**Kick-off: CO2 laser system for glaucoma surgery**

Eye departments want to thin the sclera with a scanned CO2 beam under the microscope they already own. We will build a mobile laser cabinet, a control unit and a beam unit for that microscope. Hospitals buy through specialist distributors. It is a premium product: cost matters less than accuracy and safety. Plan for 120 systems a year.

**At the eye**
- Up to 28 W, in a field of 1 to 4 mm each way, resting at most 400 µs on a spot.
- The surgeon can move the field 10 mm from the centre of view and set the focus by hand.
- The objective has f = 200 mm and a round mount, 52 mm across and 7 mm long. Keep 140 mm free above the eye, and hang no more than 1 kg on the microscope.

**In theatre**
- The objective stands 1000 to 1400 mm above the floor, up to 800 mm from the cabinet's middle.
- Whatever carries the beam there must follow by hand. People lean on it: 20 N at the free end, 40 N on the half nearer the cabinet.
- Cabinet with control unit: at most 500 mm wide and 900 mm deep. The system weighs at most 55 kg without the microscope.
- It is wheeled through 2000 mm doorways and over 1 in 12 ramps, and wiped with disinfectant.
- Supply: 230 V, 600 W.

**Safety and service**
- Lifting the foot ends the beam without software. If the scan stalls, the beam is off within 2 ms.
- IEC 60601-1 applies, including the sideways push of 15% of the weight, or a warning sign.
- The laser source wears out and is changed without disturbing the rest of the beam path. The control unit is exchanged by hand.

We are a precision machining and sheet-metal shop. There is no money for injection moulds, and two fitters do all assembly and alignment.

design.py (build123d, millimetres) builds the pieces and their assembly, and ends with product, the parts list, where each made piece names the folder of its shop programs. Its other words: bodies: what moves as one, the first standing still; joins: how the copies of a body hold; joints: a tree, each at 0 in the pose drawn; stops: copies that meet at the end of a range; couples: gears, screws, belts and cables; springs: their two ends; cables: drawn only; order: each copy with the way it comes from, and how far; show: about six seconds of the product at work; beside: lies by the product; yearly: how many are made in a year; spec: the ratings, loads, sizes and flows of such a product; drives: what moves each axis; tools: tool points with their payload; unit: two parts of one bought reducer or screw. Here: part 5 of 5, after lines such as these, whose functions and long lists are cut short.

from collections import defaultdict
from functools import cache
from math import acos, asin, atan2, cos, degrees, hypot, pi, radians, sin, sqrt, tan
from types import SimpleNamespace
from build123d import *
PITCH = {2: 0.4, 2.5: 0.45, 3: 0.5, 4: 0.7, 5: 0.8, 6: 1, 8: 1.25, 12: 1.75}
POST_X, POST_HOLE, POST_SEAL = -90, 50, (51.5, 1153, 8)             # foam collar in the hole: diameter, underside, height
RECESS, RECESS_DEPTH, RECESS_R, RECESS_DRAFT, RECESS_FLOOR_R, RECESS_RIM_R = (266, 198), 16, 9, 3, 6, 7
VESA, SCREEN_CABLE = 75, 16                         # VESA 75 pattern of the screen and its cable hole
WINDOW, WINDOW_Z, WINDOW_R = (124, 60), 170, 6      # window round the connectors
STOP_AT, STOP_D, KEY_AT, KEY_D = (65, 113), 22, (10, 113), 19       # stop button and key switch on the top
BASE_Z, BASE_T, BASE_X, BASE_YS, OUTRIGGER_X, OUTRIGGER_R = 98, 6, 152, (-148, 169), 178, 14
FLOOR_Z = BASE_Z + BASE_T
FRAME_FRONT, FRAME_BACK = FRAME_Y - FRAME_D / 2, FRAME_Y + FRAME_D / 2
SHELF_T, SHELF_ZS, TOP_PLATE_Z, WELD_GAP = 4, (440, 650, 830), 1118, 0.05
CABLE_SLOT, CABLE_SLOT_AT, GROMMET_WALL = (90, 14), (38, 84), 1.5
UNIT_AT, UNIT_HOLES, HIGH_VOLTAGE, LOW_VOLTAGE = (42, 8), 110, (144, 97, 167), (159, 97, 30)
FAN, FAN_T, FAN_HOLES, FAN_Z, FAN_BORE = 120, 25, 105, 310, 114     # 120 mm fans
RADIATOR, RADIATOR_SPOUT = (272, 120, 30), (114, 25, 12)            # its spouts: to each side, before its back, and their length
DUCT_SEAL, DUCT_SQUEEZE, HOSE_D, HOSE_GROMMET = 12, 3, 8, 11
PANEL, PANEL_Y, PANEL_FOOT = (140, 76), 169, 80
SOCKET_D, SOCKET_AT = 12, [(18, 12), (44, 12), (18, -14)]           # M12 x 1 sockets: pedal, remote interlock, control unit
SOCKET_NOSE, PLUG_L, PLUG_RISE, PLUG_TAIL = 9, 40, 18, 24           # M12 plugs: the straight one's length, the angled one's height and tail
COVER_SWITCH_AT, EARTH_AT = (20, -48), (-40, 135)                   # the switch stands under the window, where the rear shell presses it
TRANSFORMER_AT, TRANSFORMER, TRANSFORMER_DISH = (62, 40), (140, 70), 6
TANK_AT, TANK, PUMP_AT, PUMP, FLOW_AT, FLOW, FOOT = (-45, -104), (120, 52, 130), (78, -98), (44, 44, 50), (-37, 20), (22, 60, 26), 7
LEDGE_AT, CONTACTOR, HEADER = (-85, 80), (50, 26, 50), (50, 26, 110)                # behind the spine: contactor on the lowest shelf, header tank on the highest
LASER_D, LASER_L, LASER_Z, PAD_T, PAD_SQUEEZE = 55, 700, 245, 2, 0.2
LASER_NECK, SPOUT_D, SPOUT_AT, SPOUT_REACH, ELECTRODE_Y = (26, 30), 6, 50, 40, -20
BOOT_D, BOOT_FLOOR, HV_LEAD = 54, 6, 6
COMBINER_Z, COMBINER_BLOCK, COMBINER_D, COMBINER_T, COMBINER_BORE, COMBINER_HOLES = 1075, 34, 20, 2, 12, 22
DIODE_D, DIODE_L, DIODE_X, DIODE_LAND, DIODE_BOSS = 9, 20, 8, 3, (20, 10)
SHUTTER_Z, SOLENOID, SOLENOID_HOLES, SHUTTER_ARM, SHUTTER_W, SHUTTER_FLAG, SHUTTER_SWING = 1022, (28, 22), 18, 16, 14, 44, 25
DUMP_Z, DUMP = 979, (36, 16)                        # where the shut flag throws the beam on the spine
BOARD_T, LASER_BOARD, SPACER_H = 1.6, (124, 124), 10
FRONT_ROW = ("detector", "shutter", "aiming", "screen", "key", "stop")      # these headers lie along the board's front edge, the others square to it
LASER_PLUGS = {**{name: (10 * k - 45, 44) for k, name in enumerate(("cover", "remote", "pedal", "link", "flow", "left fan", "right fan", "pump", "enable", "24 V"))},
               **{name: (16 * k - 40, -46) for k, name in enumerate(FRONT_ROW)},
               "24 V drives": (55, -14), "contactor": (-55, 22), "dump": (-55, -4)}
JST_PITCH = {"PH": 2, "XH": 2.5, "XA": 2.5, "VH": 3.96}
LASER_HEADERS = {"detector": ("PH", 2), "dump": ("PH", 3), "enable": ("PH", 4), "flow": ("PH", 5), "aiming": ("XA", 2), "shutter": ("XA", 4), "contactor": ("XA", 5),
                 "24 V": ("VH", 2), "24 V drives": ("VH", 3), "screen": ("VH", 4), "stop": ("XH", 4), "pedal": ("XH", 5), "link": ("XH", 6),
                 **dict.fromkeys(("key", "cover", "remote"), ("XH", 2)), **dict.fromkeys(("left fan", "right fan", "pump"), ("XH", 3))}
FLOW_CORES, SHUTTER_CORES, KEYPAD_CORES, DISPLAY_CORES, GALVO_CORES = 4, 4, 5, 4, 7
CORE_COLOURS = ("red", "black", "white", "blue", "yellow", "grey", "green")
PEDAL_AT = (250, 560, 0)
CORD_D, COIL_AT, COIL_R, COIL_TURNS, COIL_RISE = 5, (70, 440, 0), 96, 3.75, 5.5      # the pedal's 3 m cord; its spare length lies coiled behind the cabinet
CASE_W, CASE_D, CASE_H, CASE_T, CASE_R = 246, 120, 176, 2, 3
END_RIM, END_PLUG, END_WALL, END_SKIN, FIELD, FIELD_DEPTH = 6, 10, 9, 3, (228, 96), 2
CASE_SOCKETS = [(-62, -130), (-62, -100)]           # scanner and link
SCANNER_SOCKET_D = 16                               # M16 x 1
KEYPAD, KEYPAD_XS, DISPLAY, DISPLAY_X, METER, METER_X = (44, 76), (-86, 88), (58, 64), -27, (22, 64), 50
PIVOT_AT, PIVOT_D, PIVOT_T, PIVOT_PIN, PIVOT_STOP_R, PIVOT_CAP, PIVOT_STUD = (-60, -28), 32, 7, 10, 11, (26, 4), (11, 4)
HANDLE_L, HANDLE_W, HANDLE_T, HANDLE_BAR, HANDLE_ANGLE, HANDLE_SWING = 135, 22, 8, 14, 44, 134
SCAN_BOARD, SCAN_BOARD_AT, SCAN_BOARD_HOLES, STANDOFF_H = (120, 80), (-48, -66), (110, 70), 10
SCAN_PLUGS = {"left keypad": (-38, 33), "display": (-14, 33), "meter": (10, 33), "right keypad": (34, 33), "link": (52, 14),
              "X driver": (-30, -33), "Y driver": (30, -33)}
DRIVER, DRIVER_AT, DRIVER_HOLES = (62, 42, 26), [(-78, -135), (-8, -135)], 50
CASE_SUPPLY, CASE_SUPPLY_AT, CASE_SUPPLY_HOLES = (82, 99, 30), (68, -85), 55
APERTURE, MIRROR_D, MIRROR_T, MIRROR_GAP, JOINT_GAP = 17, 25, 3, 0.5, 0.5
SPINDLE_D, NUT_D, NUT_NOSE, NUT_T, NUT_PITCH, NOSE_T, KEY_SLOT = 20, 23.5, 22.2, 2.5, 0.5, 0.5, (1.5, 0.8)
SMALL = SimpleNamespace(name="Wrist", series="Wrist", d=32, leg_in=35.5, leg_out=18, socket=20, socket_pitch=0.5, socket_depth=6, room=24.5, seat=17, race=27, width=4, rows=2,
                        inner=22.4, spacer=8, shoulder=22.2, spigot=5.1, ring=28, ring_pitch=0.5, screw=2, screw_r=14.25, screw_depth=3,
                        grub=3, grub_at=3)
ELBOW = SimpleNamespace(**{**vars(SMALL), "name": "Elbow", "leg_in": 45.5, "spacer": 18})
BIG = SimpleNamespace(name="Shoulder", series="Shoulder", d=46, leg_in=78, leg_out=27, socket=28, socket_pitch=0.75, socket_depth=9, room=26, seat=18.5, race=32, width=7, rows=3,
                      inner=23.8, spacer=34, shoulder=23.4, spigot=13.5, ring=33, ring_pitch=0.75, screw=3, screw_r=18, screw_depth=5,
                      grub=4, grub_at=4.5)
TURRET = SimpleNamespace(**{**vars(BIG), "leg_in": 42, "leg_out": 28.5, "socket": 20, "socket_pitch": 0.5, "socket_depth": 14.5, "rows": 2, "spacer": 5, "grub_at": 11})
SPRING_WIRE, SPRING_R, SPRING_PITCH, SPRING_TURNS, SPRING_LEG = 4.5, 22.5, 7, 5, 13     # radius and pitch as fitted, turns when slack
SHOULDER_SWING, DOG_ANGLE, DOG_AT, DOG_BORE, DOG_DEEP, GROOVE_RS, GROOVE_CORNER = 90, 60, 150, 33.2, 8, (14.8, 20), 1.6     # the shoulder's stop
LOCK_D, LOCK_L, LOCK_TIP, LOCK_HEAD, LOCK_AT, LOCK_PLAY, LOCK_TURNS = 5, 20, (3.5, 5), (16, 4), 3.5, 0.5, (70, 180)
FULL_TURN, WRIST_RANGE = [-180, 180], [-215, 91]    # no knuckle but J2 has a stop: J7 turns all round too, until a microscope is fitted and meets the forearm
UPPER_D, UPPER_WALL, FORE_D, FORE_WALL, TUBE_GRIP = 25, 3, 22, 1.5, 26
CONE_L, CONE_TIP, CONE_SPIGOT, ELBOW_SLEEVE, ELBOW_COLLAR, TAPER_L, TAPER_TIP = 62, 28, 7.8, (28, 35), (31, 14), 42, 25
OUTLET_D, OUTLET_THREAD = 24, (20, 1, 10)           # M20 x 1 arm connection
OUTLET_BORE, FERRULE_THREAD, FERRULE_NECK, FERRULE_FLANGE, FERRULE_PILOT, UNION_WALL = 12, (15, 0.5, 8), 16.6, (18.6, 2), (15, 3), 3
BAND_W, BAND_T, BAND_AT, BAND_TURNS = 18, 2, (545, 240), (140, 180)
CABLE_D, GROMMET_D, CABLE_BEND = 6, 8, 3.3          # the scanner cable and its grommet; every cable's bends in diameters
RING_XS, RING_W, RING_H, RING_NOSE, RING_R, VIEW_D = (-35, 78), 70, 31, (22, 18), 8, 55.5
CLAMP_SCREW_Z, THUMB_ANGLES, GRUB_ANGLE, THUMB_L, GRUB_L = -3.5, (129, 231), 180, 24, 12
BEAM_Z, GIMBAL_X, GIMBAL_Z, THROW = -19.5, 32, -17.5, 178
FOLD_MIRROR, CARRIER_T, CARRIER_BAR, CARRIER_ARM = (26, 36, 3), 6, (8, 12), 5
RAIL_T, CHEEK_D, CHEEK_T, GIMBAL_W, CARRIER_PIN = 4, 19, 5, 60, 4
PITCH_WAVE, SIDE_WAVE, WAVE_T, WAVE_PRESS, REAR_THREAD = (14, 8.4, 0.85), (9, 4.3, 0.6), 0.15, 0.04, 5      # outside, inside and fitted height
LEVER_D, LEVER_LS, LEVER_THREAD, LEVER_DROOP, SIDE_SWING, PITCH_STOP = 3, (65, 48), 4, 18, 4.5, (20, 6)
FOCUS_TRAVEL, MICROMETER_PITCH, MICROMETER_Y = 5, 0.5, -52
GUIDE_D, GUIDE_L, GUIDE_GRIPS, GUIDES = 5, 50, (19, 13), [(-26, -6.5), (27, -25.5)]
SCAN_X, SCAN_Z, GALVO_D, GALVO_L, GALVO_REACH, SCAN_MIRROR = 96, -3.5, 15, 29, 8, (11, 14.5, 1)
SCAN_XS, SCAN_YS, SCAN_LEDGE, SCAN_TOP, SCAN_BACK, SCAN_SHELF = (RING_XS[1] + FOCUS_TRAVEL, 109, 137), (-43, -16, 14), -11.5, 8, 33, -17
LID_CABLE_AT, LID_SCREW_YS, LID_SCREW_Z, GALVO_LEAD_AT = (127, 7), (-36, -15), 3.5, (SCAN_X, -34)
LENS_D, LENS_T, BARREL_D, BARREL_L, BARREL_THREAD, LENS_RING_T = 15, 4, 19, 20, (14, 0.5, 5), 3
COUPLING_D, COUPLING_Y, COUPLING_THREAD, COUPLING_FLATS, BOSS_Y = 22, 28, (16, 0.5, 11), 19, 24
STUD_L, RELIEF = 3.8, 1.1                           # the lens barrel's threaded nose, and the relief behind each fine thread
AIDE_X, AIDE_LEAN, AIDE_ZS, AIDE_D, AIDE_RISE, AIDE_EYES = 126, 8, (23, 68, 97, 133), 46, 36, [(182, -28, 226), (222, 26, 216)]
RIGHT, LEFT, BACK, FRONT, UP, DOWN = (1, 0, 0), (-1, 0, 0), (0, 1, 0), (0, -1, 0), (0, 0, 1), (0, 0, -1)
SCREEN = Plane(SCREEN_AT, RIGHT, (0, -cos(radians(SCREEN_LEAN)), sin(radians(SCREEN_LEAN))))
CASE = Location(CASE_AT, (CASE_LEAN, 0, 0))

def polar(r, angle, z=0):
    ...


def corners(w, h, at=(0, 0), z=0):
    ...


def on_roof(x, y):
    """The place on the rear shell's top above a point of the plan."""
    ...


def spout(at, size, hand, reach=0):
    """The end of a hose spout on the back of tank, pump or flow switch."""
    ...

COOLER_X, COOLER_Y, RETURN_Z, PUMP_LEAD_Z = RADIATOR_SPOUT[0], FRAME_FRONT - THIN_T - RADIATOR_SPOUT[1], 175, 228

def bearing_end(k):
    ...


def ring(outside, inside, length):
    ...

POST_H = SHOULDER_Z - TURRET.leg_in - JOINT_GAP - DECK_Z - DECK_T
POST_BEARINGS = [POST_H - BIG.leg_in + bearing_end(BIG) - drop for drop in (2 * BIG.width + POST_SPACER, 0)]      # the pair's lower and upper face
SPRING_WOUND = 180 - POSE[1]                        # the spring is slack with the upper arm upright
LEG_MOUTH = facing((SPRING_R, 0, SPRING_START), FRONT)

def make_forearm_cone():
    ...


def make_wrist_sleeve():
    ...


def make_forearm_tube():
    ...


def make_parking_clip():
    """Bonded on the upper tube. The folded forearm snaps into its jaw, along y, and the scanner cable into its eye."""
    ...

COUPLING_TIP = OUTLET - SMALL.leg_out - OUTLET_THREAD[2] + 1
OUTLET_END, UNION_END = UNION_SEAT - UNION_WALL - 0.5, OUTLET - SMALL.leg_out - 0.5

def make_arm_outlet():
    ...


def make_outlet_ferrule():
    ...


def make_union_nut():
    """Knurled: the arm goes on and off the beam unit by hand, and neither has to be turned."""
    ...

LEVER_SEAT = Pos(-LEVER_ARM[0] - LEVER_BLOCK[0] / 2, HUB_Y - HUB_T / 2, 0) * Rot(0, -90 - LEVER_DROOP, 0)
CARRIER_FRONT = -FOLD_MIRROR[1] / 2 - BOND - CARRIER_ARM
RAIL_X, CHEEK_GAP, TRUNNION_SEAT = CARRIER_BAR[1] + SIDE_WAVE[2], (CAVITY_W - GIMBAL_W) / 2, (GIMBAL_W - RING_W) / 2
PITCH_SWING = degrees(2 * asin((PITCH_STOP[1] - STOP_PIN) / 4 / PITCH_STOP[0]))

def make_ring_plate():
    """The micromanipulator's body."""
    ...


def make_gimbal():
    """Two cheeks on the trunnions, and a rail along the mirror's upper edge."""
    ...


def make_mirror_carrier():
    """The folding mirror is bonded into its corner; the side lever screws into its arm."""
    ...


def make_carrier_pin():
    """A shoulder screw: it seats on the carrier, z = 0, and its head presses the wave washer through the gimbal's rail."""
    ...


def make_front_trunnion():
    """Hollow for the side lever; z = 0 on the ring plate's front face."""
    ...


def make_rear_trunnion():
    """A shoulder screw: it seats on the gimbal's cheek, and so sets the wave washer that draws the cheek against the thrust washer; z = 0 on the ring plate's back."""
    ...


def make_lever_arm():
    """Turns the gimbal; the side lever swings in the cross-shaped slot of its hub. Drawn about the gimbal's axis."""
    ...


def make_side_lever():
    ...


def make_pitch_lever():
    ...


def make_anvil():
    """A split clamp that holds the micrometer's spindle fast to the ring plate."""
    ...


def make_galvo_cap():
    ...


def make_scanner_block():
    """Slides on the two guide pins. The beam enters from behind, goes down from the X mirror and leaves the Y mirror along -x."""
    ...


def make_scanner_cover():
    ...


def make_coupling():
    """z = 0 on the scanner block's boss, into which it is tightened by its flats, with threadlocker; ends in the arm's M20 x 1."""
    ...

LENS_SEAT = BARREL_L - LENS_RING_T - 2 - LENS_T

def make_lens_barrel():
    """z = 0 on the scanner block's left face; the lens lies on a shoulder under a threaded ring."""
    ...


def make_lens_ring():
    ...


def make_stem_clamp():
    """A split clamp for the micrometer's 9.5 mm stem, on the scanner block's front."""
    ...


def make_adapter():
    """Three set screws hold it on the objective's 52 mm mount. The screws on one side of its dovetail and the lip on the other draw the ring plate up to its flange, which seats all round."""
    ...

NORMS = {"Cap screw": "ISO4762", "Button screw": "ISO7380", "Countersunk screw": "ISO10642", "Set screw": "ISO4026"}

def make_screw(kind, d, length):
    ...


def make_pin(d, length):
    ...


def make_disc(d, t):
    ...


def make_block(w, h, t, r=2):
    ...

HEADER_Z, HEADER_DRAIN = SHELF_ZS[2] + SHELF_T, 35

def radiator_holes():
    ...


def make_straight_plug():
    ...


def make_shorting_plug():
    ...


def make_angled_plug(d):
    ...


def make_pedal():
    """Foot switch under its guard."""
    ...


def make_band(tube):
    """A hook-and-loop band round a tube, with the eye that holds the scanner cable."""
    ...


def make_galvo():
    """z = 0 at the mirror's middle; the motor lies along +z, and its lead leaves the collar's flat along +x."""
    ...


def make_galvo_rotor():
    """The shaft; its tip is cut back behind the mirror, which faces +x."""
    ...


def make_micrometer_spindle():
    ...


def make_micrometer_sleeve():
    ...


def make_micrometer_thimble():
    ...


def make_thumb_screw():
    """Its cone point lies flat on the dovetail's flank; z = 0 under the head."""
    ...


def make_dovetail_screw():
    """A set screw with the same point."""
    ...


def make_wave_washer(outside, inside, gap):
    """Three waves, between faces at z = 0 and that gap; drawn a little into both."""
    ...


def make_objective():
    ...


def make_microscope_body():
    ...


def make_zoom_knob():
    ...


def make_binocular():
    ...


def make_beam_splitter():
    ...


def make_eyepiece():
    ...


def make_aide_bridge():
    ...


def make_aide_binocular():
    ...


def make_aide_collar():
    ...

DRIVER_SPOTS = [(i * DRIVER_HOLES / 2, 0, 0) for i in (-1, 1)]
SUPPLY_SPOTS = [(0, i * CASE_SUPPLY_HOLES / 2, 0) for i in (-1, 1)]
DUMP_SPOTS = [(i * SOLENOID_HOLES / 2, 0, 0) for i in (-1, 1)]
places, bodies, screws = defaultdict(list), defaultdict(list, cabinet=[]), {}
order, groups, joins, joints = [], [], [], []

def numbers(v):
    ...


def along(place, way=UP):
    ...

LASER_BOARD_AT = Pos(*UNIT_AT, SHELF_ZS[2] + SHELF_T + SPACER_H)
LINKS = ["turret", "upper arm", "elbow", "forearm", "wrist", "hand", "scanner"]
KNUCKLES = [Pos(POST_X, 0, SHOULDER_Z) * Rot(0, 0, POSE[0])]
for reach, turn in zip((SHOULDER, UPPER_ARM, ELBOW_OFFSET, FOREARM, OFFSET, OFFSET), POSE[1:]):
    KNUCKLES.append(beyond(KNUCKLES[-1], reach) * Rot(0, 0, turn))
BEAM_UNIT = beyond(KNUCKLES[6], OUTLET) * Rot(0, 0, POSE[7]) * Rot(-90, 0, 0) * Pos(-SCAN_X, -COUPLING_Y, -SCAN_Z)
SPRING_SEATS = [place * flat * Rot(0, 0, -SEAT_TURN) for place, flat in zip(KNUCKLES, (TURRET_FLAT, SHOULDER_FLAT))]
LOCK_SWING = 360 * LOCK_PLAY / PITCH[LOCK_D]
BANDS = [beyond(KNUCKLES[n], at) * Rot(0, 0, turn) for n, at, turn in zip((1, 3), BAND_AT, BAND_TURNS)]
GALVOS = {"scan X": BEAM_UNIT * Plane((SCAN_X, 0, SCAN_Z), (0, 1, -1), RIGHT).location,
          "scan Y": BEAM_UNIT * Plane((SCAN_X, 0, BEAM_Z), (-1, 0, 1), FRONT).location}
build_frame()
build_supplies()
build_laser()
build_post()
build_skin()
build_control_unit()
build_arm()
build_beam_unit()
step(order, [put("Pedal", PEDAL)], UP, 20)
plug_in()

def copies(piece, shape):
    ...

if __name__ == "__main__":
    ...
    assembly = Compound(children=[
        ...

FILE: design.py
        *copies("Set screw M4x8", make_screw(*screws["Set screw M4x8"])),  # Set screw M4x8
        *copies("Parking clip", make_parking_clip()),  # Parking clip
        *copies("Set screw M3x4", make_screw(*screws["Set screw M3x4"])),  # Set screw M3x4
        *copies("Set screw M3x6", make_screw(*screws["Set screw M3x6"])),  # Set screw M3x6
        *copies("Forearm cone", make_forearm_cone()),  # Forearm cone
        *copies("Forearm tube", make_forearm_tube()),  # Forearm tube
        *copies("Wrist sleeve", make_wrist_sleeve()),  # Wrist sleeve
        *copies("Forearm tube band", make_band(FORE_D)),  # Forearm tube band
        *copies("Scanner block", make_scanner_block()),  # Scanner block
        *copies("Galvanometer", make_galvo()),  # Galvanometer
        *copies("Galvanometer rotor", make_galvo_rotor()),  # Galvanometer rotor
        *copies("Scan mirror", make_block(*SCAN_MIRROR, 1)),  # Scan mirror
        *copies("Galvanometer cap", make_galvo_cap()),  # Galvanometer cap
        *copies("Cap screw M2x12", make_screw(*screws["Cap screw M2x12"])),  # Cap screw M2x12
        *copies("Guide pin", make_pin(GUIDE_D, GUIDE_L)),  # Guide pin
        *copies("Scanner cover", make_scanner_cover()),  # Scanner cover
        *copies("Cap screw M2x5", make_screw(*screws["Cap screw M2x5"])),  # Cap screw M2x5
        *copies("Lens barrel", make_lens_barrel()),  # Lens barrel
        *copies("Lens", make_disc(LENS_D, LENS_T)),  # Lens
        *copies("Lens ring", make_lens_ring()),  # Lens ring
        *copies("Coupling", make_coupling()),  # Coupling
        *copies("Stem clamp", make_stem_clamp()),  # Stem clamp
        *copies("Cap screw M3x8", make_screw(*screws["Cap screw M3x8"])),  # Cap screw M3x8
        *copies("Mirror carrier", make_mirror_carrier()),  # Mirror carrier
        *copies("Folding mirror", make_block(*FOLD_MIRROR, 4)),  # Folding mirror
        *copies("Wave washer M4", make_wave_washer(*SIDE_WAVE)),  # Wave washer M4
        *copies("Gimbal", make_gimbal()),  # Gimbal
        *copies("Carrier pin", make_carrier_pin()),  # Carrier pin
        *copies("Ring plate", make_ring_plate()),  # Ring plate
        *copies("Front trunnion", make_front_trunnion()),  # Front trunnion
        *copies("Wave washer M8", make_wave_washer(*PITCH_WAVE)),  # Wave washer M8
        *copies("Thrust washer", ring(*PITCH_WAVE[:2], CHEEK_GAP)),  # Thrust washer
        *copies("Rear trunnion", make_rear_trunnion()),  # Rear trunnion
        *copies("Set screw M2.5x3", make_screw(*screws["Set screw M2.5x3"])),  # Set screw M2.5x3
        *copies("Lever arm", make_lever_arm()),  # Lever arm
        *copies("Set screw M3x3", make_screw(*screws["Set screw M3x3"])),  # Set screw M3x3
        *copies("Side lever", make_side_lever()),  # Side lever
        *copies("Pitch lever", make_pitch_lever()),  # Pitch lever
        *copies("Set screw M2x4", make_screw(*screws["Set screw M2x4"])),  # Set screw M2x4
        *copies("Anvil", make_anvil()),  # Anvil
        *copies("Micrometer spindle", make_micrometer_spindle()),  # Micrometer spindle
        *copies("Micrometer sleeve", make_micrometer_sleeve()),  # Micrometer sleeve
        *copies("Micrometer thimble", make_micrometer_thimble()),  # Micrometer thimble
        *copies("Cap screw M2.5x12", make_screw(*screws["Cap screw M2.5x12"])),  # Cap screw M2.5x12
        *copies("Arm outlet", make_arm_outlet()),  # Arm outlet
        *copies("Union nut", make_union_nut()),  # Union nut
        *copies("Outlet ferrule", make_outlet_ferrule()),  # Outlet ferrule
        *copies("Objective", make_objective()),  # Objective
        *copies("Microscope body", make_microscope_body()),  # Microscope body
        *copies("Beam splitter", make_beam_splitter()),  # Beam splitter
        *copies("Binocular", make_binocular()),  # Binocular
        *copies("Aide bridge", make_aide_bridge()),  # Aide bridge
        *copies("Aide collar", make_aide_collar()),  # Aide collar
        *copies("Aide binocular", make_aide_binocular()),  # Aide binocular
        *copies("Eyepiece", make_eyepiece()),  # Eyepiece
        *copies("Zoom knob", make_zoom_knob()),  # Zoom knob
        *copies("Aide tube", make_disc(AIDE_D, AIDE_ZS[1] - AIDE_ZS[0])),  # Aide tube
        *copies("Width knob", make_pin(19, 16)),  # Width knob
        *copies("Adapter", make_adapter()),  # Adapter
        *copies("Thumb screw", make_thumb_screw()),  # Thumb screw
        *copies("Dovetail screw", make_dovetail_screw()),  # Dovetail screw
        *copies("Pedal", make_pedal()),  # Pedal
        *copies("Shorting plug", make_shorting_plug()),  # Shorting plug
        *copies("Straight plug", make_straight_plug()),  # Straight plug
        *copies("Angled plug", make_angled_plug(SOCKET_D)),  # Angled plug
        *copies("Scanner plug", make_angled_plug(SCANNER_SOCKET_D)),  # Scanner plug
    ])

# ================================================================ product
WHITE, GREY, BLACK, ANODISED = "#f1f1ee paint", "#8d8f91 paint", "#17171a paint", "#1c1c20 anodised"
ALUMINIUM, SHEET_ALUMINIUM, STAINLESS, STEEL = "aluminium 6061-T6", "aluminium 5052-H32", "stainless steel 303", "mild steel S235"
MADE = {("ABS V0", "#ededea plastic"): ["Front shell", "Rear shell", "Left pod", "Right pod"],      # the fire enclosure round mains and high voltage
        ("ABS", "#ededea plastic"): ["Left bead", "Right bead", "Glue block"],
        ("ABS", "#fafaf8 plastic"): ["Bezel"],
        (STEEL, "light grey paint"): ["Base plate", "Upright", "Shelf", "Top plate", "Fan plate", "Screen bracket", "Connector plate", "Flank stay", "Nose plate"],
        (ALUMINIUM, "aluminium"): ["Deck", "Spine", "Tube saddle", "Wrist retainer", "Shoulder retainer"],
        ("acetal (POM)", "white plastic"): ["Tube cap"],
        (SHEET_ALUMINIUM, ANODISED): ["Beam guard"],
        (SHEET_ALUMINIUM, "aluminium"): ["Shutter blade", "Mains hood"],
        ("foam", "light grey rubber"): ["Mirror gasket"],
        ("FR4", "green"): ["Laser board", "Scan board"],
        (SHEET_ALUMINIUM, GREY): ["Case wrap", "Case back"],
        (SHEET_ALUMINIUM, "#6f7173 paint"): ["Cradle"],
        (ALUMINIUM, "#b4b6b8 paint"): ["Top panel", "Bottom panel", "Handle arm", "Handle bar", "Handle pivot", "Pivot cap"],
        (ALUMINIUM, WHITE): ["Base post", "Turret knuckle", "Shoulder knuckle", "Elbow knuckle", "Wrist knuckle", "Shoulder cap", "Wrist cap", "Spring cover", "Shoulder cone",
                             "Upper tube", "Elbow sleeve", "Forearm cone", "Forearm tube", "Wrist sleeve", "Arm outlet"],
        (ALUMINIUM, "#d5d5d0 anodised"): ["Union nut"],
        (STAINLESS, "stainless steel"): ["Shoulder spindle", "Wrist spindle", "Shoulder inner spacer", "Wrist inner spacer", "Shoulder outer spacer",
                                         "Wrist outer spacer", "Post spindle", "Post inner spacer", "Post outer spacer", "Outlet ferrule",
                                         "Elbow spindle", "Elbow inner spacer", "Elbow outer spacer"],
        (STAINLESS, "blackened steel"): ["Coupling"],
        ("stainless steel 420", "stainless steel"): ["Side lever", "Pitch lever", "Carrier pin"],
        ("brass C360", "brass"): ["Locknut", "Lens ring"],
        ("brass C360", "#1c1c20 paint"): ["Front trunnion", "Rear trunnion"],
        ("spring steel", "blackened steel"): ["Balance spring"],
        (ALUMINIUM, ANODISED): ["Combiner block", "Ring plate", "Gimbal", "Mirror carrier", "Lever arm", "Anvil", "Scanner block", "Galvanometer cap", "Lens barrel", "Stem clamp",
                                "Adapter"],
        ("PA12", "#17171a plastic"): ["Scanner cover", "Parking clip"],
        ("alloy steel 42CrMo4", WHITE): ["Spring seat"]}
pieces = {name: {"folder": name.lower().replace(" ", "_"), "material": material, "finish": finish} for (material, finish), names in MADE.items() for name in names}
pieces.update({name: {"bought": f"{NORMS[kind]} M{d}x{length}"} for name, (kind, d, length) in screws.items()})
for name in ("Cap screw M2x5", "Cap screw M3x8", "Set screw M2x4", "Set screw M3x3", "Set screw M3x5", "Cap screw M2.5x12"):      # the beam unit's bright screws
    pieces[name]["finish"] = "stainless steel"
pieces.update({name: {"bought": norm} for name, norm in {
    "Castor nut": "ISO4032 M12", "Socket nut": "ISO4035 M12x1", "Pivot nut": "ISO4032 M8", "Insert M4": "INSERT M4x8", "Standoff": "STANDOFF M3x12",
    "Wave washer M10": "DIN137 M10", "Shoulder inner ring": "BEARING 6804", "Shoulder outer ring": "BEARING 6804"}.items()})


def buy(piece, name, material, finish, grams, **words):
    pieces[piece] = {"bought": name, "material": material, "finish": finish, "grams": grams, **words}


def thread(piece, male, d, pitch, start, way, length):
    pieces[piece].setdefault("threads", []).append({"male": male, "d": d, "pitch": pitch, "from": numbers(start), "to": numbers(Vector(start) + Vector(way) * length)})


CASTOR, BEARING = "twin-wheel castor 75 mm with total-lock brake, M12 stem, 60 kg", "thin-section ball bearing 6704-ZZ, 20 x 27 x 4"
SOLENOID_NAME, GALVO = "rotary solenoid 24 V 5 W with return spring and end switch", "galvanometer scanner motor 2.79 mN m/A, 8 A peak, with position detector"
GAUGE, SCOPE = "micrometer head 0-13 mm, non-rotating spindle, lead screw 0.5 mm", "ophthalmic operating microscope head, f = 200, with assistant's binocular"
buy("Dowel 3x10", "hardened dowel pin ISO 8734, 3 m6 x 10", "bearing steel 100Cr6", "steel", 0.55)
buy("Guide pin", "hardened dowel pin ISO 8734, 5 m6 x 50", "bearing steel 100Cr6", "steel", 7.7)
buy("Dowel 5x30", "hardened dowel pin ISO 8734, 5 m6 x 30", "bearing steel 100Cr6", "steel", 4.6)
buy("Foot bush", "rubber bush 5 in 9, for 6 mm plate", "rubber", "black rubber", 0.7)
buy("Castor stem", CASTOR, "steel", "black", 70)
buy("Castor body", CASTOR, "PA6", "black plastic", 80)
buy("Castor wheels", CASTOR, "PA6", "black rubber", 130)
buy("Castor pedal", CASTOR, "PA6", "#6b6d70 plastic", 5)
buy("Hubcap", CASTOR, "PA6", "#6b6d70 plastic", 6)
buy("Transformer", "potted toroidal isolating transformer 230 V / 230 V 625 VA with thermal fuse", "steel", "black plastic", 5000)
buy("Tank", "closed coolant tank 0.8 l, filled", "HDPE", "white plastic", 900)
buy("Header tank", "coolant header tank 0.35 l with sight glass, vent and self-sealing filler coupling, filled", "PP", "white plastic", 350)
buy("Contactor", "two-pole contactor 230 V 9 A with mirror contact, coil 24 V 2.4 W", "PA6", "grey plastic", 110)
buy("Pump", "water pump 24 V 12 W, 4 l/min", "PA6", "black plastic", 220)
buy("Flow switch", "coolant flow switch with thermistor, 1 l/min", "PA6", "black plastic", 45)
buy("Earth tag", "ring terminal M4", "copper", "tin", 0.5)
buy("Toothed washer", "toothed lock washer DIN 6797 M4", "steel", "zinc steel", 0.15)
buy("Radiator", "radiator 2 x 120 mm, copper", "copper", "black paint", 650)
buy("Fan", "fan 120 x 25, 24 V 3 W", "PBT-GF30", "black plastic", 150)
buy("High-voltage supply", "CO2 laser power supply 230 V, 20 kV 20 mA, 350 W, off within 1 ms of its enable input", "aluminium", "aluminium", 1600)
buy("24 V supply", "enclosed power supply 230 V to 24 V 6.5 A", "aluminium", "aluminium", 520)
buy("Board spacer", "hexagon spacer M4 x 10, male-female", "brass", "brass", 3)
buy("Mains inlet", "IEC C14 inlet with two-pole switch, two slow 4 A fuses and filter, 250 V 6 A", "PA6", "black plastic", 60)
buy("Socket", "M12 x 1 circular panel socket, 4 power contacts 6 A and 4 signal contacts, coded for its use", "brass", "chrome", 14)
buy("Scanner socket", "M16 x 1 hybrid panel socket, 4 power contacts 10 A and 10 signal contacts", "brass", "chrome", 22)
buy("Scanner socket nut", "panel nut M16 x 1", "brass", "chrome", 3)
buy("Scanner plug", "M16 x 1 hybrid plug, 4 power contacts 10 A and 10 signal contacts, angled, shielded, with cord grip", "brass", "chrome", 42)
buy("Straight plug", "M12 x 1 circular plug, shielded, with cord grip", "brass", "chrome", 28)
buy("Angled plug", "M12 x 1 circular plug, angled, shielded, with cord grip", "brass", "chrome", 28)
buy("Shorting plug", "M12 x 1 shorting plug, for a room without a door contact", "brass", "chrome", 12)
buy("Slot grommet", "oval edge grommet 90 x 14 for 4 mm plate", "rubber", "black rubber", 4)
buy("Cover switch", "plunger interlock switch M12 x 1, 24 V 1 A, 1 mm to close and 2.5 more", "brass", "chrome", 15)
buy("Stop button", "emergency stop button 22 mm, two normally closed contacts, 24 V 3 A", "PA6", "#c0281e plastic", 45)
buy("Stop button nut", "panel nut M22 x 1", "PA6", "black plastic", 2)
buy("Key switch", "key switch 19 mm, 24 V 2 A", "brass", "chrome", 40)
buy("Key switch nut", "panel nut M19 x 1", "brass", "chrome", 5)
buy("Push sign", "no-pushing sign ISO 7010-P017, 50 mm, self-adhesive polyester", "PET", "#c0281e plastic", 1)
buy("Laser tube", "sealed water-cooled glass CO2 laser tube, 40 W at 10.6 um, with thermal cut-out", "glass", "clear", 1100)
buy("Tube pad", "self-adhesive silicone tape 20 x 2", "silicone", "grey rubber", 8)
buy("Anode boot", "silicone high-voltage boot for laser tubes, 40 kV", "silicone", "#b5482f rubber", 70)
buy("Beam dump", "thermopile power head 50 W, conduction cooled", "aluminium", "black", 40)
buy("Hose grommet", "rubber grommet 8 in 11, for 2 mm plate", "rubber", "black rubber", 0.5)
buy("Duct seal", "self-adhesive closed-cell foam seal 12 wide, 9 to 13 thick, cut to shape", "foam", "dark grey rubber", 10)
buy("Wide washer", "thick washer DIN 7349 M4, 4.3 x 12 x 1.6", "stainless steel 304", "stainless steel", 1.2)
buy("Post seal", "self-adhesive closed-cell foam tape 8 x 3", "foam", "white rubber", 0.5)
for name, grams in (("Left seam seal", 55), ("Right seam seal", 65)):
    buy(name, "EPDM T-section sealing profile 24 x 5, cut to length, " + name.split()[0].lower(), "rubber EPDM", "#ededea rubber", grams)
buy("Shutter solenoid", SOLENOID_NAME, "steel", "zinc steel", 70)
buy("Solenoid rotor", SOLENOID_NAME, "steel", "steel", 3)
buy("Combiner", "zinc selenide beam combiner 20 x 2, 45 degrees", "glass", "#e0a030 plastic", 3)
buy("Aiming laser", "diode laser module 635 nm 3 mW, 5 V, 9 x 20", "brass", "brass", 9)
buy("Power detector", "thermopile power detector 2 W", "aluminium", "black", 9)
buy("Screen", "10.4 inch touch panel computer 24 V 12 W, VESA 75", "glass", "#0c0c0e plastic", 750)
buy("Pedal", "guarded foot switch, two separate contacts 24 V 1 A, the second with line resistors, 3 m cord", "steel", "dark grey paint", 900)
buy("Strap", "polyester webbing strap 50 mm, hook-and-loop ends", "fabric", "black fabric", 60, flexible=True)
buy("Keypad", "membrane keypad 44 x 76", "PET", "#e4e4e4 plastic", 5)
buy("Display", "graphic LCD module 58 x 64, 5 V", "glass", "#101012 plastic", 35)
buy("Power display", "LED bar display module 22 x 64, 5 V", "glass", "#101012 plastic", 12)
buy("Servo driver", "galvanometer servo driver board on heat sink, +-15 V, 2.5 A, 8 A peak, with differential input, position output and solid-state ready output", "aluminium", "green", 70)
buy("15 V converter", "enclosed DC/DC converter 24 V to +-15 V 75 W, 4.5 A a rail, 16 A peak from 2 x 4700 uF", "aluminium", "aluminium", 300)
buy("Wrist inner ring", BEARING, "steel", "steel", 2)
buy("Wrist outer ring", BEARING, "steel", "steel", 4)
buy("Mirror", "coated silicon mirror 25 x 3 for 10.6 um and red", "glass", "gold", 3.4)
buy("Forearm tube band", "hook-and-loop cable band for 22 mm tube", "fabric", "black fabric", 2, flexible=True)
buy("Galvanometer", GALVO, "steel", "steel", 24)
buy("Galvanometer rotor", GALVO, "steel", "steel", 1.5)
buy("Scan mirror", "coated silicon scan mirror 11 x 14.5 x 1 for 10.6 um and red", "glass", "gold", 0.37)
buy("Lens", "zinc selenide achromat 15 mm, f = 200", "glass", "#e0a030 plastic", 4)
buy("Folding mirror", "dichroic mirror 26 x 36 x 3, reflects 10.6 um and the 635 nm aiming beam", "glass", "#f0dcae plastic", 8)
buy("Grommet", "strain-relief grommet 6 in 8", "rubber", "black rubber", 1)
buy("Micrometer spindle", GAUGE, "steel", "steel", 15)
buy("Micrometer sleeve", GAUGE, "steel", "#c9cbce paint", 18)
buy("Micrometer thimble", GAUGE, "steel", "#c9cbce paint", 27)
buy("Dovetail screw", "socket set screw M4 x 12, 120 degree cone point", "stainless steel 303", "stainless steel", 0.9)
buy("Wave washer M4", "wave spring washer 4.3 x 9 x 0.15, three waves, 0.75 free, 27 N at 0.6", "stainless spring steel 301", "stainless steel", 0.06, flexible=True)
buy("Wave washer M8", "wave spring washer 8.4 x 14 x 0.15, three waves, 1.3 free, 20 N at 0.85", "stainless spring steel 301", "stainless steel", 0.12, flexible=True)
buy("Thrust washer", "PTFE thrust washer 8.4 x 14 x 1", "PTFE", "white plastic", 0.2)
buy("Lock screw", "knurled thumb screw M5 x 20 with brass tip and nylon patch", "stainless steel 303", "stainless steel", 8.6)
buy("Thumb screw", "knurled thumb screw M4 x 24, cone point", "stainless steel 303", "stainless steel", 5)
for name, finish, grams in (("Objective", BLACK, 150), ("Microscope body", "#d9d9d6 paint", 1500), ("Beam splitter", BLACK, 600), ("Binocular", "#d9d9d6 paint", 500),
                            ("Eyepiece", BLACK, 100), ("Zoom knob", BLACK, 50), ("Width knob", BLACK, 15), ("Aide bridge", BLACK, 300), ("Aide tube", "#c9cbce paint", 120),
                            ("Aide collar", BLACK, 120), ("Aide binocular", "#d9d9d6 paint", 400)):
    buy(name, SCOPE, "aluminium", finish, grams)

thread("Castor stem", True, 12, PITCH[12], (0, 0, FLOOR_Z + 14), DOWN, 14 + BASE_T - 2)
thread("Board spacer", True, 4, PITCH[4], (0, 0, 0), DOWN, 6)
thread("Board spacer", False, 4, PITCH[4], (0, 0, SPACER_H), DOWN, 7)
for socket, plugs, d in (("Socket", ("Straight plug", "Angled plug", "Shorting plug"), SOCKET_D), ("Scanner socket", ("Scanner plug",), SCANNER_SOCKET_D)):
    thread(socket, True, d, 1, (0, 0, 0), DOWN, 14)
    thread(socket, False, d, 1, (0, 0, SOCKET_NOSE), DOWN, SOCKET_NOSE - 1.5)
    for name in plugs:
        thread(name, True, d, 1, (0, 0, SOCKET_NOSE), DOWN, SOCKET_NOSE - 2.5)
thread("Scanner socket nut", False, SCANNER_SOCKET_D, 1, (0, 0, 0), UP, 3)
thread("Cover switch", True, SOCKET_D, 1, (0, 0, 0), DOWN, 12)
thread("Solenoid rotor", False, 3, PITCH[3], (0, 0, 3.4), DOWN, 7.4)
thread("Power detector", False, 4, PITCH[4], (0, 0, 0), UP, 6)
thread("Dovetail screw", True, 4, PITCH[4], (0, 0, 0), DOWN, GRUB_L)
thread("Lock screw", True, LOCK_D, PITCH[LOCK_D], (0, 0, 0), DOWN, LOCK_L - LOCK_TIP[1])
thread("Thumb screw", True, 4, PITCH[4], (0, 0, -THUMB_L), UP, 18)
for name, d in (("Stop button", STOP_D), ("Key switch", KEY_D)):
    thread(name, True, d, 1, (0, 0, 0), DOWN, 30 if name == "Key switch" else 38)
    thread(name + " nut", False, d, 1, (0, 0, 0), UP, 4)
for name, d, spots, deep in (("Screen", 4, corners(VESA, VESA), 8), ("Radiator", 4, radiator_holes(), 6), ("Servo driver", 3, DRIVER_SPOTS, 6), ("15 V converter", 3, SUPPLY_SPOTS, 6),
                             ("Shutter solenoid", 3, [(i * SOLENOID_HOLES / 2, 0, -SOLENOID[1]) for i in (-1, 1)], 6), ("Beam dump", 3, DUMP_SPOTS, 6)):
    for spot in spots:
        thread(name, False, d, PITCH[d], spot, UP, deep)
# threads between two made pieces
thread("Locknut", False, SPINDLE_D, NUT_PITCH, (0, 0, 0), UP, NUT_T)
for k in (SMALL, ELBOW, BIG):
    thread(k.name + " spindle", True, SPINDLE_D, NUT_PITCH, (0, 0, NUT_T - k.seat), DOWN, NUT_T + 0.5)
    thread(k.name + " spindle", True, SPINDLE_D, NUT_PITCH, (0, 0, -k.leg_in - JOINT_GAP - RELIEF), DOWN, k.spigot - RELIEF)
for k in (SMALL, BIG):
    thread(k.series + " retainer", True, k.ring, k.ring_pitch, (0, 0, NOSE_T), UP, k.leg_in - bearing_end(k) - NOSE_T)
thread("Post spindle", True, SPINDLE_D, NUT_PITCH, (0, 0, POST_BEARINGS[0] - NUT_T), UP, NUT_T + 0.5)
thread("Base post", False, BIG.ring, BIG.ring_pitch, (0, 0, POST_H), DOWN, POST_H - POST_BEARINGS[1])
for name, k in (("Turret knuckle", TURRET), ("Shoulder knuckle", BIG), ("Elbow knuckle", ELBOW), ("Wrist knuckle", SMALL)):
    thread(name, False, k.ring, k.ring_pitch, (0, 0, -k.leg_in), UP, k.leg_in - bearing_end(k))
    thread(name, False, k.socket, k.socket_pitch, (k.leg_out, 0, 0), LEFT, k.socket_depth)
thread("Shoulder cone", True, BIG.socket, BIG.socket_pitch, (0, 0, -RELIEF), DOWN, CONE_SPIGOT - RELIEF)
for name in ("Elbow sleeve", "Wrist sleeve"):
    thread(name, False, SPINDLE_D, NUT_PITCH, (0, 0, 0), DOWN, SMALL.socket_depth)
for name in ("Forearm cone", "Arm outlet"):
    thread(name, True, SPINDLE_D, NUT_PITCH, (0, 0, -RELIEF), DOWN, SMALL.spigot - RELIEF)
thread("Arm outlet", False, *FERRULE_THREAD[:2], (0, 0, OUTLET_END), DOWN, FERRULE_THREAD[2] + 1)
thread("Outlet ferrule", True, *FERRULE_THREAD[:2], (0, 0, OUTLET_END - RELIEF), DOWN, FERRULE_THREAD[2] - RELIEF)
thread("Union nut", False, *OUTLET_THREAD[:2], (0, 0, UNION_END), DOWN, UNION_END - COUPLING_TIP + 0.5)
thread("Coupling", True, *OUTLET_THREAD[:2], (0, 0, COUPLING_Y - BOSS_Y + 2), UP, OUTLET_THREAD[2] - 3)
for name, (d, pitch, depth), length, start, way in (("Coupling", COUPLING_THREAD, COUPLING_THREAD[2] - 0.5, (SCAN_X, BOSS_Y, SCAN_Z), FRONT),
                                                    ("Lens barrel", BARREL_THREAD, STUD_L, (SCAN_XS[0], 0, BEAM_Z), RIGHT)):
    thread(name, True, d, pitch, (0, 0, -RELIEF), DOWN, length - RELIEF)
    thread("Scanner block", False, d, pitch, start, way, depth)
thread("Lens barrel", False, LENS_D + 1, 0.5, (0, 0, BARREL_L), DOWN, BARREL_L - LENS_SEAT - LENS_T)
thread("Lens ring", True, LENS_D + 1, 0.5, (0, 0, NOSE_T), UP, LENS_RING_T - NOSE_T)
thread("Carrier pin", True, 3, PITCH[3], (0, 0, -1), DOWN, 3)
thread("Mirror carrier", False, 3, PITCH[3], (CARRIER_BAR[0], 0, 0), RIGHT, CARRIER_BAR[1] - CARRIER_BAR[0])
thread("Rear trunnion", True, REAR_THREAD, PITCH[REAR_THREAD], (0, 0, TRUNNION_SEAT - CHEEK_T), UP, CHEEK_T - 1.6 * PITCH[REAR_THREAD])
thread("Gimbal", False, REAR_THREAD, PITCH[REAR_THREAD], (0, GIMBAL_W / 2, 0), FRONT, CHEEK_T)
thread("Handle pivot", True, 8, PITCH[8], (0, 0, -PIVOT_STUD[0]), UP, PIVOT_STUD[0] - PIVOT_STUD[1])
for name in ("Side lever", "Pitch lever"):
    thread(name, True, 3, PITCH[3], (0, 0, 0), DOWN, LEVER_THREAD)
thread("Mirror carrier", False, 3, PITCH[3], (0, CARRIER_FRONT, 0), BACK, CARRIER_ARM)
thread("Lever arm", False, 3, PITCH[3], LEVER_SEAT.position, along(LEVER_SEAT, DOWN), LEVER_THREAD + 1)


def run(d, points, body="cabinet", frame=Location()):
    """The points and headings of a cable along a line of corners, each of them rounded."""
    line = [(frame * Pos(p)).position for p in points]
    ways = [(b - a).normalized() for a, b in zip(line, line[1:])]
    spots = [(line[0], ways[0])]
    for corner, a, b in zip(line[1:], ways, ways[1:]):
        reach = max(CABLE_BEND * d * tan(radians(a.get_angle(b)) / 2), d)
        spots += [(corner - a * reach, a), (corner + b * reach, b)]
    return [[body, numbers(p), numbers(way)] for p, way in spots + [(line[-1], ways[-1])]]


def cable(d, colour, *points, body="cabinet", frame=Location()):
    return {"d": d, "finish": colour + " rubber", "through": run(d, points, body, frame)}


def ribbon(line, count=2, row=None):
    """So many cores side by side along a cable's way; row is the way from its plug's first pin to the second."""
    cores, side, last = [[] for _ in range(count)], None, None
    for body, point, way in line["through"]:
        way = Vector(way)
        side = side - (last + way) * (side.dot(way) / (1 + last.dot(way))) if last else Vector(row or Plane((0, 0, 0), z_dir=way).y_dir)
        last = way
        for core, hand in zip(cores, range(1 - count, count, 2)):
            core.append([body, numbers(Vector(point) + side * hand * line["d"] / 4), numbers(way)])
    return [{"d": min(line["d"] / 2, 1.5), "finish": colour + " rubber", "through": core} for colour, core in zip(CORE_COLOURS, cores)]


def from_plug(name, d, *points, off=(0, 0, 0)):
    """Up from a plug of the laser board; those of the back row then go down their lane through the shelves' slots."""
    x, y, z = (LASER_BOARD_AT * Pos(*LASER_PLUGS[name], BOARD_T) * Pos(off)).position
    lane = [(x, y, z + 40), (LANES[name], LANE_Y, z + 40), (LANES[name], LANE_Y, points[0][2])] if name in LANES else [(x, y, points[0][2])]
    return cable(d, "grey", (x, y, z), *lane, *points)


def cores_from_plug(name, d, *points, count=2):
    """A core from each pin in use, from the plug's first pin on."""
    (series, pins), row = LASER_HEADERS[name], RIGHT if name in FRONT_ROW else BACK
    return ribbon(from_plug(name, d, *points, off=Vector(row) * JST_PITCH[series] * (count - pins) / 2), count, row)


def in_case(d, *points):
    return cable(d, "grey", *points, frame=CASE)


def from_scan_plug(name, d, rise, *points):
    x, z, y = SCAN_BOARD_AT[0] + SCAN_PLUGS[name][0], SCAN_BOARD_AT[1] + SCAN_PLUGS[name][1], -CASE_T - STANDOFF_H - BOARD_T
    return in_case(d, (x, y, z), (x, -rise, z), *points)


def rear(at, y, drop=0):
    return -at[0], y, WINDOW_Z + at[1] - drop


def pedal_cord():
    """From its plug down onto the coil's top turn, and from under the last turn to the pedal."""
    angles = range(0, round(360 * COIL_TURNS) + 1, 45)
    turns = [Vector(COIL_AT) + polar(COIL_R, a, CORD_D / 2 + COIL_RISE * (COIL_TURNS - a / 360)) for a in angles]
    top, last = turns[0], turns[-1]
    return {"d": CORD_D, "finish": "black rubber", "through": [
        *run(CORD_D, [rear(SOCKET_AT[0], PANEL_Y + PLUG_L), rear(SOCKET_AT[0], 260), top - (0, 60, 0), top])[:-1],
        *[["cabinet", numbers(p), numbers(polar(1, a + 90))] for p, a in zip(turns, angles)],
        *run(CORD_D, [last, (PEDAL_AT[0], last.Y, last.Z), (PEDAL_AT[0], 470, 12), (PEDAL_AT[0], PEDAL_AT[1] - 55, 12)])[1:]]}


def plug_tail(n, reach=0):
    return (CASE * Pos(CASE_W / 2 + PLUG_RISE, *CASE_SOCKETS[n]) * Pos(0, PLUG_TAIL + reach, 0)).position


LANE_Y = CABLE_SLOT_AT[1]
LANES = {"contactor": 0, "cover": 6, "remote": 11, "pedal": 16, "link": 22, "flow": 27, "left fan": 31, "right fan": 35, "pump": 39, "enable": 44, "24 V": 50,
         "24 V drives": 57, "high": 65, "low": 74}
HV_Z, LV_Z, CONTACTOR_TOP, TUBE_TOP = SHELF_ZS[0] + SHELF_T, SHELF_ZS[1] + SHELF_T, SHELF_ZS[0] + SHELF_T + CONTACTOR[2], LASER_Z + LASER_L
UNIT_BACK, HV_LEFT, SOCKET_BACK = UNIT_AT[1] + HIGH_VOLTAGE[1] / 2, UNIT_AT[0] - HIGH_VOLTAGE[0] / 2, PANEL_Y - 14
COOLER_ZS = [FAN_Z + i * (RADIATOR[1] / 2 + RADIATOR_SPOUT[2]) for i in (-1, 1)]
DRIVER_Y, CONVERTER_Y, PANEL_UNDER = -CASE_T - DRIVER[2], -CASE_T - CASE_SUPPLY[2], -FIELD_DEPTH - 10
EYE_RS = [tube / 2 + BAND_T + CABLE_D / 2 for tube in (UPPER_D, FORE_D)]

# Supply rails
#   230 V 3 A: the fused, switched inlet feeds the isolating transformer, and this the 24 V supply and, through the contactor, the high-voltage supply;
#     earth goes to its own stud on the base.
#   20 kV 20 mA: high-voltage supply to the tube's anode (red, 40 kV silicone lead, potted in the boot) and cathode (black).
#   24 V 6.5 A: 24 V supply to the laser board's 10 A plug; 5.4 A are drawn at most. A 3 A fuse feeds the cabinet and the scan board; each board makes its own 5 V.
#   24 V 3.2 A: by a 5 A fuse, relay K2 and the link's power contacts to the converter in the control unit.
#   +-15 V 4.5 A, 16 A peak: converter to both servo drivers, each 2.15 A rated and 7.9 A for the 0.1 ms of a step.
# Loads and sensors, each on the laser board's plug of that name; leads that would do harm if swapped differ in series or pin count
#   two fans 0.13 A and screen 0.5 A: from the 24 V rail; pump 0.5 A, which stops when the flow fails, and aiming laser, from 5 V: by low-side switches.
#   power detector (after the shutter), beam dump (before it), coolant thermistor and the contactor's mirror contact: inputs of the controller.
# Stop circuit
#   Key, stop button, cover, remote and flow switch are one chain. It feeds the contactor (mains to the high voltage), K2 (the scanner's drives) and the pedal.
#   The stop button's second contact breaks the other end of the contactor's coil. No core of the chain runs in the link cable.
#   The pedal's first contact carries the current of the shutter solenoid, 0.2 A, and of K1 (the high voltage's enable): lifting the foot ends the beam without the controller.
#   Its second contact reaches the controller through line resistors, which tell pressed from a shorted or cut lead; if the two disagree, the contactor drops.
#   Without the pedal K1 has current only through the shut shutter's end switch, to set the power against the dump.
# Scanner: the scan board's two differential outputs, +-4.1 V with 0 V for the centre, go to the servo drivers, and both mirrors' positions come back;
#   the scanner cable along the arm has four 0.5 mm2 cores for the coils and ten for the position detectors.
#   READY comes from a watchdog, which each new point of the pattern holds for 0.5 ms, through both drivers' solid-state ready outputs and the link.
#   It holds two transistors shut, one in the high voltage's enable and one in the shutter's circuit. A lagging mirror, a stalled controller, a dead converter
#   or a loose plug ends the beam within 1.5 ms without software: 42 mJ at 28 W, or 0.13 mm of sclera. Shutter and K1 follow.
cables = [
    cable(6, "black", (38, PANEL_Y - 28, 162), Vector(TRANSFORMER_AT) + polar(TRANSFORMER[0] / 2, 110, 162)),
    cable(2.5, "green", (22, PANEL_Y - 28, 162), (22, 125, 162), (-10, 128, FLOOR_Z + 1.5), (EARTH_AT[0] + 4, EARTH_AT[1], FLOOR_Z + 1.5)),
    *[cable(6, "black", Vector(TRANSFORMER_AT) + polar(TRANSFORMER[0] / 2, turn, 150), (154, y, 150), (154, y, 260), (LANES[name], LANE_Y, 370), *end) for name, turn, y, end in (
        ("high", -8, 30, [(LANES["high"], LANE_Y, HV_Z + 35), (30, 108, HV_Z + 95), (-70, LEDGE_AT[1], HV_Z + 95), (-70, LEDGE_AT[1], CONTACTOR_TOP)]),
        ("low", 8, 50, [(LANES["low"], LANE_Y, LV_Z + 20), (LANES["low"], UNIT_BACK, LV_Z + 20)]))],
    cable(6, "black", (-100, LEDGE_AT[1], CONTACTOR_TOP), (-100, LEDGE_AT[1], HV_Z + 125), (-15, LEDGE_AT[1], HV_Z + 125), (-15, UNIT_BACK, HV_Z + 125)),
    from_plug("contactor", 3, (LEDGE_AT[0] + CONTACTOR[0] / 2, LANE_Y, HV_Z + 35)),
    cable(HV_LEAD, "red", (HV_LEFT, -25, 500), (-54, -25, 500), (-54, -25, 425), (-42, -25, 385), (-42, ELECTRODE_Y, 195), (POST_X, ELECTRODE_Y, 195),
          (POST_X, ELECTRODE_Y, LASER_Z + LASER_NECK[1] - 10)),
    cable(4, "black", (-15, 2 * UNIT_AT[1] - UNIT_BACK, 580), (-15, -75, 580), (-15, -75, 860), (-60, -60, TUBE_TOP - 3), (POST_X, ELECTRODE_Y, TUBE_TOP - 3),
          (POST_X, ELECTRODE_Y, TUBE_TOP - LASER_NECK[1] + 10)),
    from_plug("24 V", 5, (LANES["24 V"], UNIT_BACK, LV_Z + 20)),
    from_plug("enable", 3, (LANES["enable"], UNIT_BACK, HV_Z + 140)),
    *cores_from_plug("cover", 3, (-20, 112, 225), rear(COVER_SWITCH_AT, 112), rear(COVER_SWITCH_AT, PANEL_Y - 22)),
    from_plug("remote", 3, (-44, 125, 240), rear(SOCKET_AT[1], 125), rear(SOCKET_AT[1], SOCKET_BACK)),
    from_plug("pedal", 4, (-18, 132, 255), rear(SOCKET_AT[0], 132), rear(SOCKET_AT[0], SOCKET_BACK)),
    from_plug("link", 4.5, (-16, 122, 215), rear(SOCKET_AT[2], 122), rear(SOCKET_AT[2], SOCKET_BACK)),
    *cores_from_plug("24 V drives", 4, (-24, 116, 208), rear(SOCKET_AT[2], 116, 4), rear(SOCKET_AT[2], SOCKET_BACK, 4)),
    *cores_from_plug("flow", 2.5, (LANES["flow"], 55, 228), (*FLOW_AT, 228), (*FLOW_AT, FLOOR_Z + FLOW[2]), count=FLOW_CORES),
    *cores_from_plug("pump", 3, (PUMP_AT[0], -30, PUMP_LEAD_Z), (*PUMP_AT, PUMP_LEAD_Z), (*PUMP_AT, FLOOR_Z + PUMP[2])),
    *[core for name, x in (("left fan", -20), ("right fan", 20)) for core in cores_from_plug(name, 3, (x, 0, FAN_Z + 54), (x, FRAME_FRONT + FAN_T, FAN_Z + 54))],
    *cores_from_plug("detector", 2.5, (-116, -38, 925), (-116, -12, 955), (-116, 0, 1030), (-116, 0, COMBINER_Z - 10)),
    *cores_from_plug("shutter", 3, (POST_X + 25, 39, 940), (POST_X + 25, 39, SHUTTER_Z), (POST_X + SOLENOID[0] / 2, 39, SHUTTER_Z), count=SHUTTER_CORES),
    *cores_from_plug("dump", 2.5, (POST_X, 42, 925), (POST_X, 42, DUMP_Z - DUMP[0] / 2)),
    *cores_from_plug("aiming", 5, (0, 0, COMBINER_Z), (POST_X + DIODE_X + DIODE_L, 0, COMBINER_Z)),
    from_plug("screen", 6, *[tuple(SCREEN.offset(-RECESS_DEPTH - back).origin) for back in (35, 0)]),
    *[from_plug(name, 4, (*at, 1000), (on_roof(*at) * Pos(0, 0, -long - 30)).position, (on_roof(*at) * Pos(0, 0, -long)).position)
      for name, at, long in (("key", KEY_AT, 30), ("stop", STOP_AT, 38))],
    # cooling water: tank, pump, flow switch, tube from below, header tank, radiator, tank; a spring clip holds each hose on its spout
    # The clips, 6 wide, of tank and pump sit on the wet side of the fan plate, where 9.5 and 7.5 of spout stand free before the grommets
    cable(HOSE_D, "clear", spout(TANK_AT, TANK, 1), spout(TANK_AT, TANK, 1, 48), (67, -39, 205), spout(PUMP_AT, PUMP, -1, 27), spout(PUMP_AT, PUMP, -1)),
    cable(HOSE_D, "clear", spout(PUMP_AT, PUMP, 1), spout(PUMP_AT, PUMP, 1, 27), (89, -39, 208), (-31.5, 90, 208), spout(FLOW_AT, FLOW, 1, 30), spout(FLOW_AT, FLOW, 1)),
    cable(HOSE_D, "clear", spout(FLOW_AT, FLOW, -1), spout(FLOW_AT, FLOW, -1, 30), (-42, 90, 215), (-20, 0, LASER_Z + SPOUT_AT - 50), (-20, 0, LASER_Z + SPOUT_AT),
          (POST_X + SPOUT_REACH, 0, LASER_Z + SPOUT_AT)),
    cable(HOSE_D, "clear", (POST_X + SPOUT_REACH, 0, TUBE_TOP - SPOUT_AT), *[(x, y, TUBE_TOP - SPOUT_AT) for x, y in ((-23.5, 0), (-23.5, LEDGE_AT[1]), (LEDGE_AT[0] + HEADER[0] / 2 + 10, LEDGE_AT[1]))]),
    cable(HOSE_D, "clear", *[(LEDGE_AT[0], LEDGE_AT[1] + HEADER_DRAIN, z) for z in (HEADER_Z - 10, 450)],
          (COOLER_X, LEDGE_AT[1] + HEADER_DRAIN, 433), (COOLER_X, COOLER_Y, 426), (COOLER_X, COOLER_Y, COOLER_ZS[1])),
    cable(HOSE_D, "clear", (-COOLER_X, COOLER_Y, COOLER_ZS[0]), (-COOLER_X, COOLER_Y, RETURN_Z), (-COOLER_X, 10, RETURN_Z), spout(TANK_AT, TANK, -1, 72),
          spout(TANK_AT, TANK, -1)),
    # inside the control unit
    from_scan_plug("link", 5, 62, (60, -62, CASE_SOCKETS[1][1]), (CASE_W / 2 - 14, *CASE_SOCKETS[1])),
    *ribbon(in_case(4, (CASE_W / 2 - 14, CASE_SOCKETS[1][0] + 4, CASE_SOCKETS[1][1]), (75, CASE_SOCKETS[1][0] + 4, CASE_SOCKETS[1][1]), (75, CONVERTER_Y, CASE_SOCKETS[1][1]))),
    *[from_scan_plug(name, 2.5, 42, (x, -42, z + 14), (x, DRIVER_Y, z + 14)) for name, (x, z) in zip(("X driver", "Y driver"), DRIVER_AT)],
    *[in_case(4, (40 + 8 * k, CONVERTER_Y, -126), (40 + 8 * k, -48 - 6 * k, -126), (x + 20, -48 - 6 * k, z - 8 * k), (x + 20, DRIVER_Y, z - 8 * k))
      for k, (x, z) in enumerate(DRIVER_AT[::-1])],
    *[in_case(3.5, (x - 20, DRIVER_Y, z), (x - 20, CASE_SOCKETS[0][0], z), (70, CASE_SOCKETS[0][0], CASE_SOCKETS[0][1] + dz), (CASE_W / 2 - 14, CASE_SOCKETS[0][0], CASE_SOCKETS[0][1] + dz))
      for (x, z), dz in zip(DRIVER_AT, (2, -2))],
    *[core for name, count, x, y, top in (
        ("left keypad", KEYPAD_CORES, KEYPAD_XS[0], KEYPAD[1] / 3 - CASE_D / 2, -FIELD_DEPTH), ("display", DISPLAY_CORES, DISPLAY_X, -40, PANEL_UNDER),
        ("meter", DISPLAY_CORES, METER_X, -40, PANEL_UNDER), ("right keypad", KEYPAD_CORES, KEYPAD_XS[1], KEYPAD[1] / 3 - CASE_D / 2, -FIELD_DEPTH))
      for core in ribbon(from_scan_plug(name, 2, 26, (x, y, -33), (x, y, top)), count, RIGHT)],
    # outside: pedal, link and scanner cable
    pedal_cord(),
    cable(6, "grey", rear(SOCKET_AT[2], PANEL_Y + PLUG_L), rear(SOCKET_AT[2], 235), (60, 225, 290), (150, 180, 560), (190, 110, 670), (190, -130, 690), plug_tail(1, 22),
          plug_tail(1)),
    {"d": CABLE_D, "finish": "light grey rubber", "through": [
        *run(CABLE_D, [plug_tail(0), plug_tail(0, 21), (202, -140, 725), (196, 130, 860), (90, 200, 1000), (-20, 215, 1150)]),
        *run(CABLE_D, [(45, 0, -490), (EYE_RS[0], 0, -380), (EYE_RS[0], 0, 70), (36, 0, 120)], LINKS[1], BANDS[0]),
        *run(CABLE_D, [(-2, -8, 40), (8, 2, 40)], LINKS[2], KNUCKLES[3]),
        *run(CABLE_D, [(28, 0, -160), (EYE_RS[1], 0, -110), (EYE_RS[1], 0, 70), (28, 0, 125)], LINKS[3], BANDS[1]),
        *run(CABLE_D, [(172, 120, 14), (160, 70, 2), *[(LID_CABLE_AT[0], y, LID_CABLE_AT[1]) for y in (32, 4)]], LINKS[6], BEAM_UNIT)]},
    *ribbon(cable(1.5, "grey", (LID_CABLE_AT[0], 4, LID_CABLE_AT[1]), (LID_CABLE_AT[0], -1, SCAN_Z + GALVO_D / 2),
                  body=LINKS[6], frame=BEAM_UNIT), GALVO_CORES, along(BEAM_UNIT, RIGHT)),
    *ribbon(cable(1.5, "grey", (LID_CABLE_AT[0], 4, LID_CABLE_AT[1] + 1), (LID_CABLE_AT[0], -4, 10), (104, -6, 10), (*GALVO_LEAD_AT, 10.5), (*GALVO_LEAD_AT, BEAM_Z + GALVO_D / 2),
                  body=LINKS[6], frame=BEAM_UNIT), GALVO_CORES, along(BEAM_UNIT, RIGHT)),
]

SPRING_TIPS = [numbers((seat * LEG_MOUTH * Pos(0, 0, -SPRING_LEG)).position) for seat in SPRING_SEATS]
product = {
    "name": "CO2 laser glaucoma surgery system",
    "yearly": 120,
    "pieces": pieces,
    "bodies": dict(bodies),
    "joins": joins,
    "joints": joints,
    "stops": [*[{"joint": "J2", "at": SPRING_WOUND + i * SHOULDER_SWING, "between": ["Shoulder knuckle-1", "Turret knuckle-1"]} for i in (-1, 1)],
              *[{"joint": f"J{n} lock", "at": LOCK_SWING, "between": [f"Lock screw-{n}", spacer + " inner spacer-1"]} for n, spacer in ((1, "Post"), (2, "Shoulder"))],
              *[{"joint": "J7", "at": at, "between": ["Aide binocular-1", "Forearm tube-1"]} for at in WRIST_RANGE],
              {"joint": "focus", "at": FOCUS_TRAVEL, "between": ["Ring plate-1", "Scanner block-1"]},
              {"joint": "focus", "at": -FOCUS_TRAVEL, "between": ["Micrometer thimble-1", "Micrometer sleeve-1"]},
              *[{"joint": "handle", "at": at, "between": ["Handle arm-1", "Dowel 3x10-1"]} for at in (0, HANDLE_SWING)],
              *[{"joint": "pitch", "at": at, "between": ["Lever arm-1", "Dowel 3x10-3"]} for at in (-PITCH_SWING, PITCH_SWING)],
              *[{"joint": "side", "at": at, "between": ["Side lever-1", "Lever arm-1"]} for at in (-SIDE_SWING, SIDE_SWING)]],
    "couples": [{"follows": "focus", "drive": "micrometer", "ratio": MICROMETER_PITCH / 360, "between": ["Micrometer sleeve-1", "Micrometer thimble-1"], "unit": True}],
    "springs": [{"copy": "Balance spring-1", "from": ["upper arm", SPRING_TIPS[1]], "to": ["turret", SPRING_TIPS[0]]}],
    "drives": [*[{"joint": name, "by": [f"Galvanometer-{n}", f"Galvanometer rotor-{n}"], "rated": 0.006, "peak": 0.022, "speed": 6000} for n, name in enumerate(GALVOS, 1)],
               {"joint": "shutter", "by": ["Shutter solenoid-1", "Solenoid rotor-1"], "rated": 0.01, "peak": 0.02, "speed": 1500}],
    "tools": [{"on": "Ring plate-1", "at": numbers((BEAM_UNIT * Pos(0, 0, -RING_H)).position), "payload_kg": 0}],     # the microscope carries the beam unit, and the arm only itself
    "cables": cables,
    "order": groups + order,
    "show": [{"move": {"J1": 14, "J2": 8, "J4": -10, "J7": 8}, "seconds": 1.3},
             {"move": {"J1": -6, "J2": -4, "J3": 8, "J4": 6, "J5": -12, "J6": 10, "J7": -6}, "seconds": 1.3},
             {"move": {f"J{n}": 0 for n in range(1, 8)}, "seconds": 0.8},
             {"move": {"micrometer": 2160, "pitch": 3.5, "side": -4}, "seconds": 1},
             {"move": {"shutter": SHUTTER_SWING, "pitch": 0, "side": 0}, "light": True, "seconds": 0.4},
             *[{"move": {"scan X": 12 * (-1) ** n, "scan Y": 4 * n - 6}, "seconds": 0.3} for n in range(4)],
             {"move": {"shutter": 0, "scan X": 0, "scan Y": 0}, "seconds": 0.3}],
    "beside": ["Pedal-1"],
    # The mass is an estimate: about 45 kg for the system, and 4 kg for the microscope head that is drawn with it.
    "spec": {"grams": 49000, "volts": 230, "watts": 600},
}
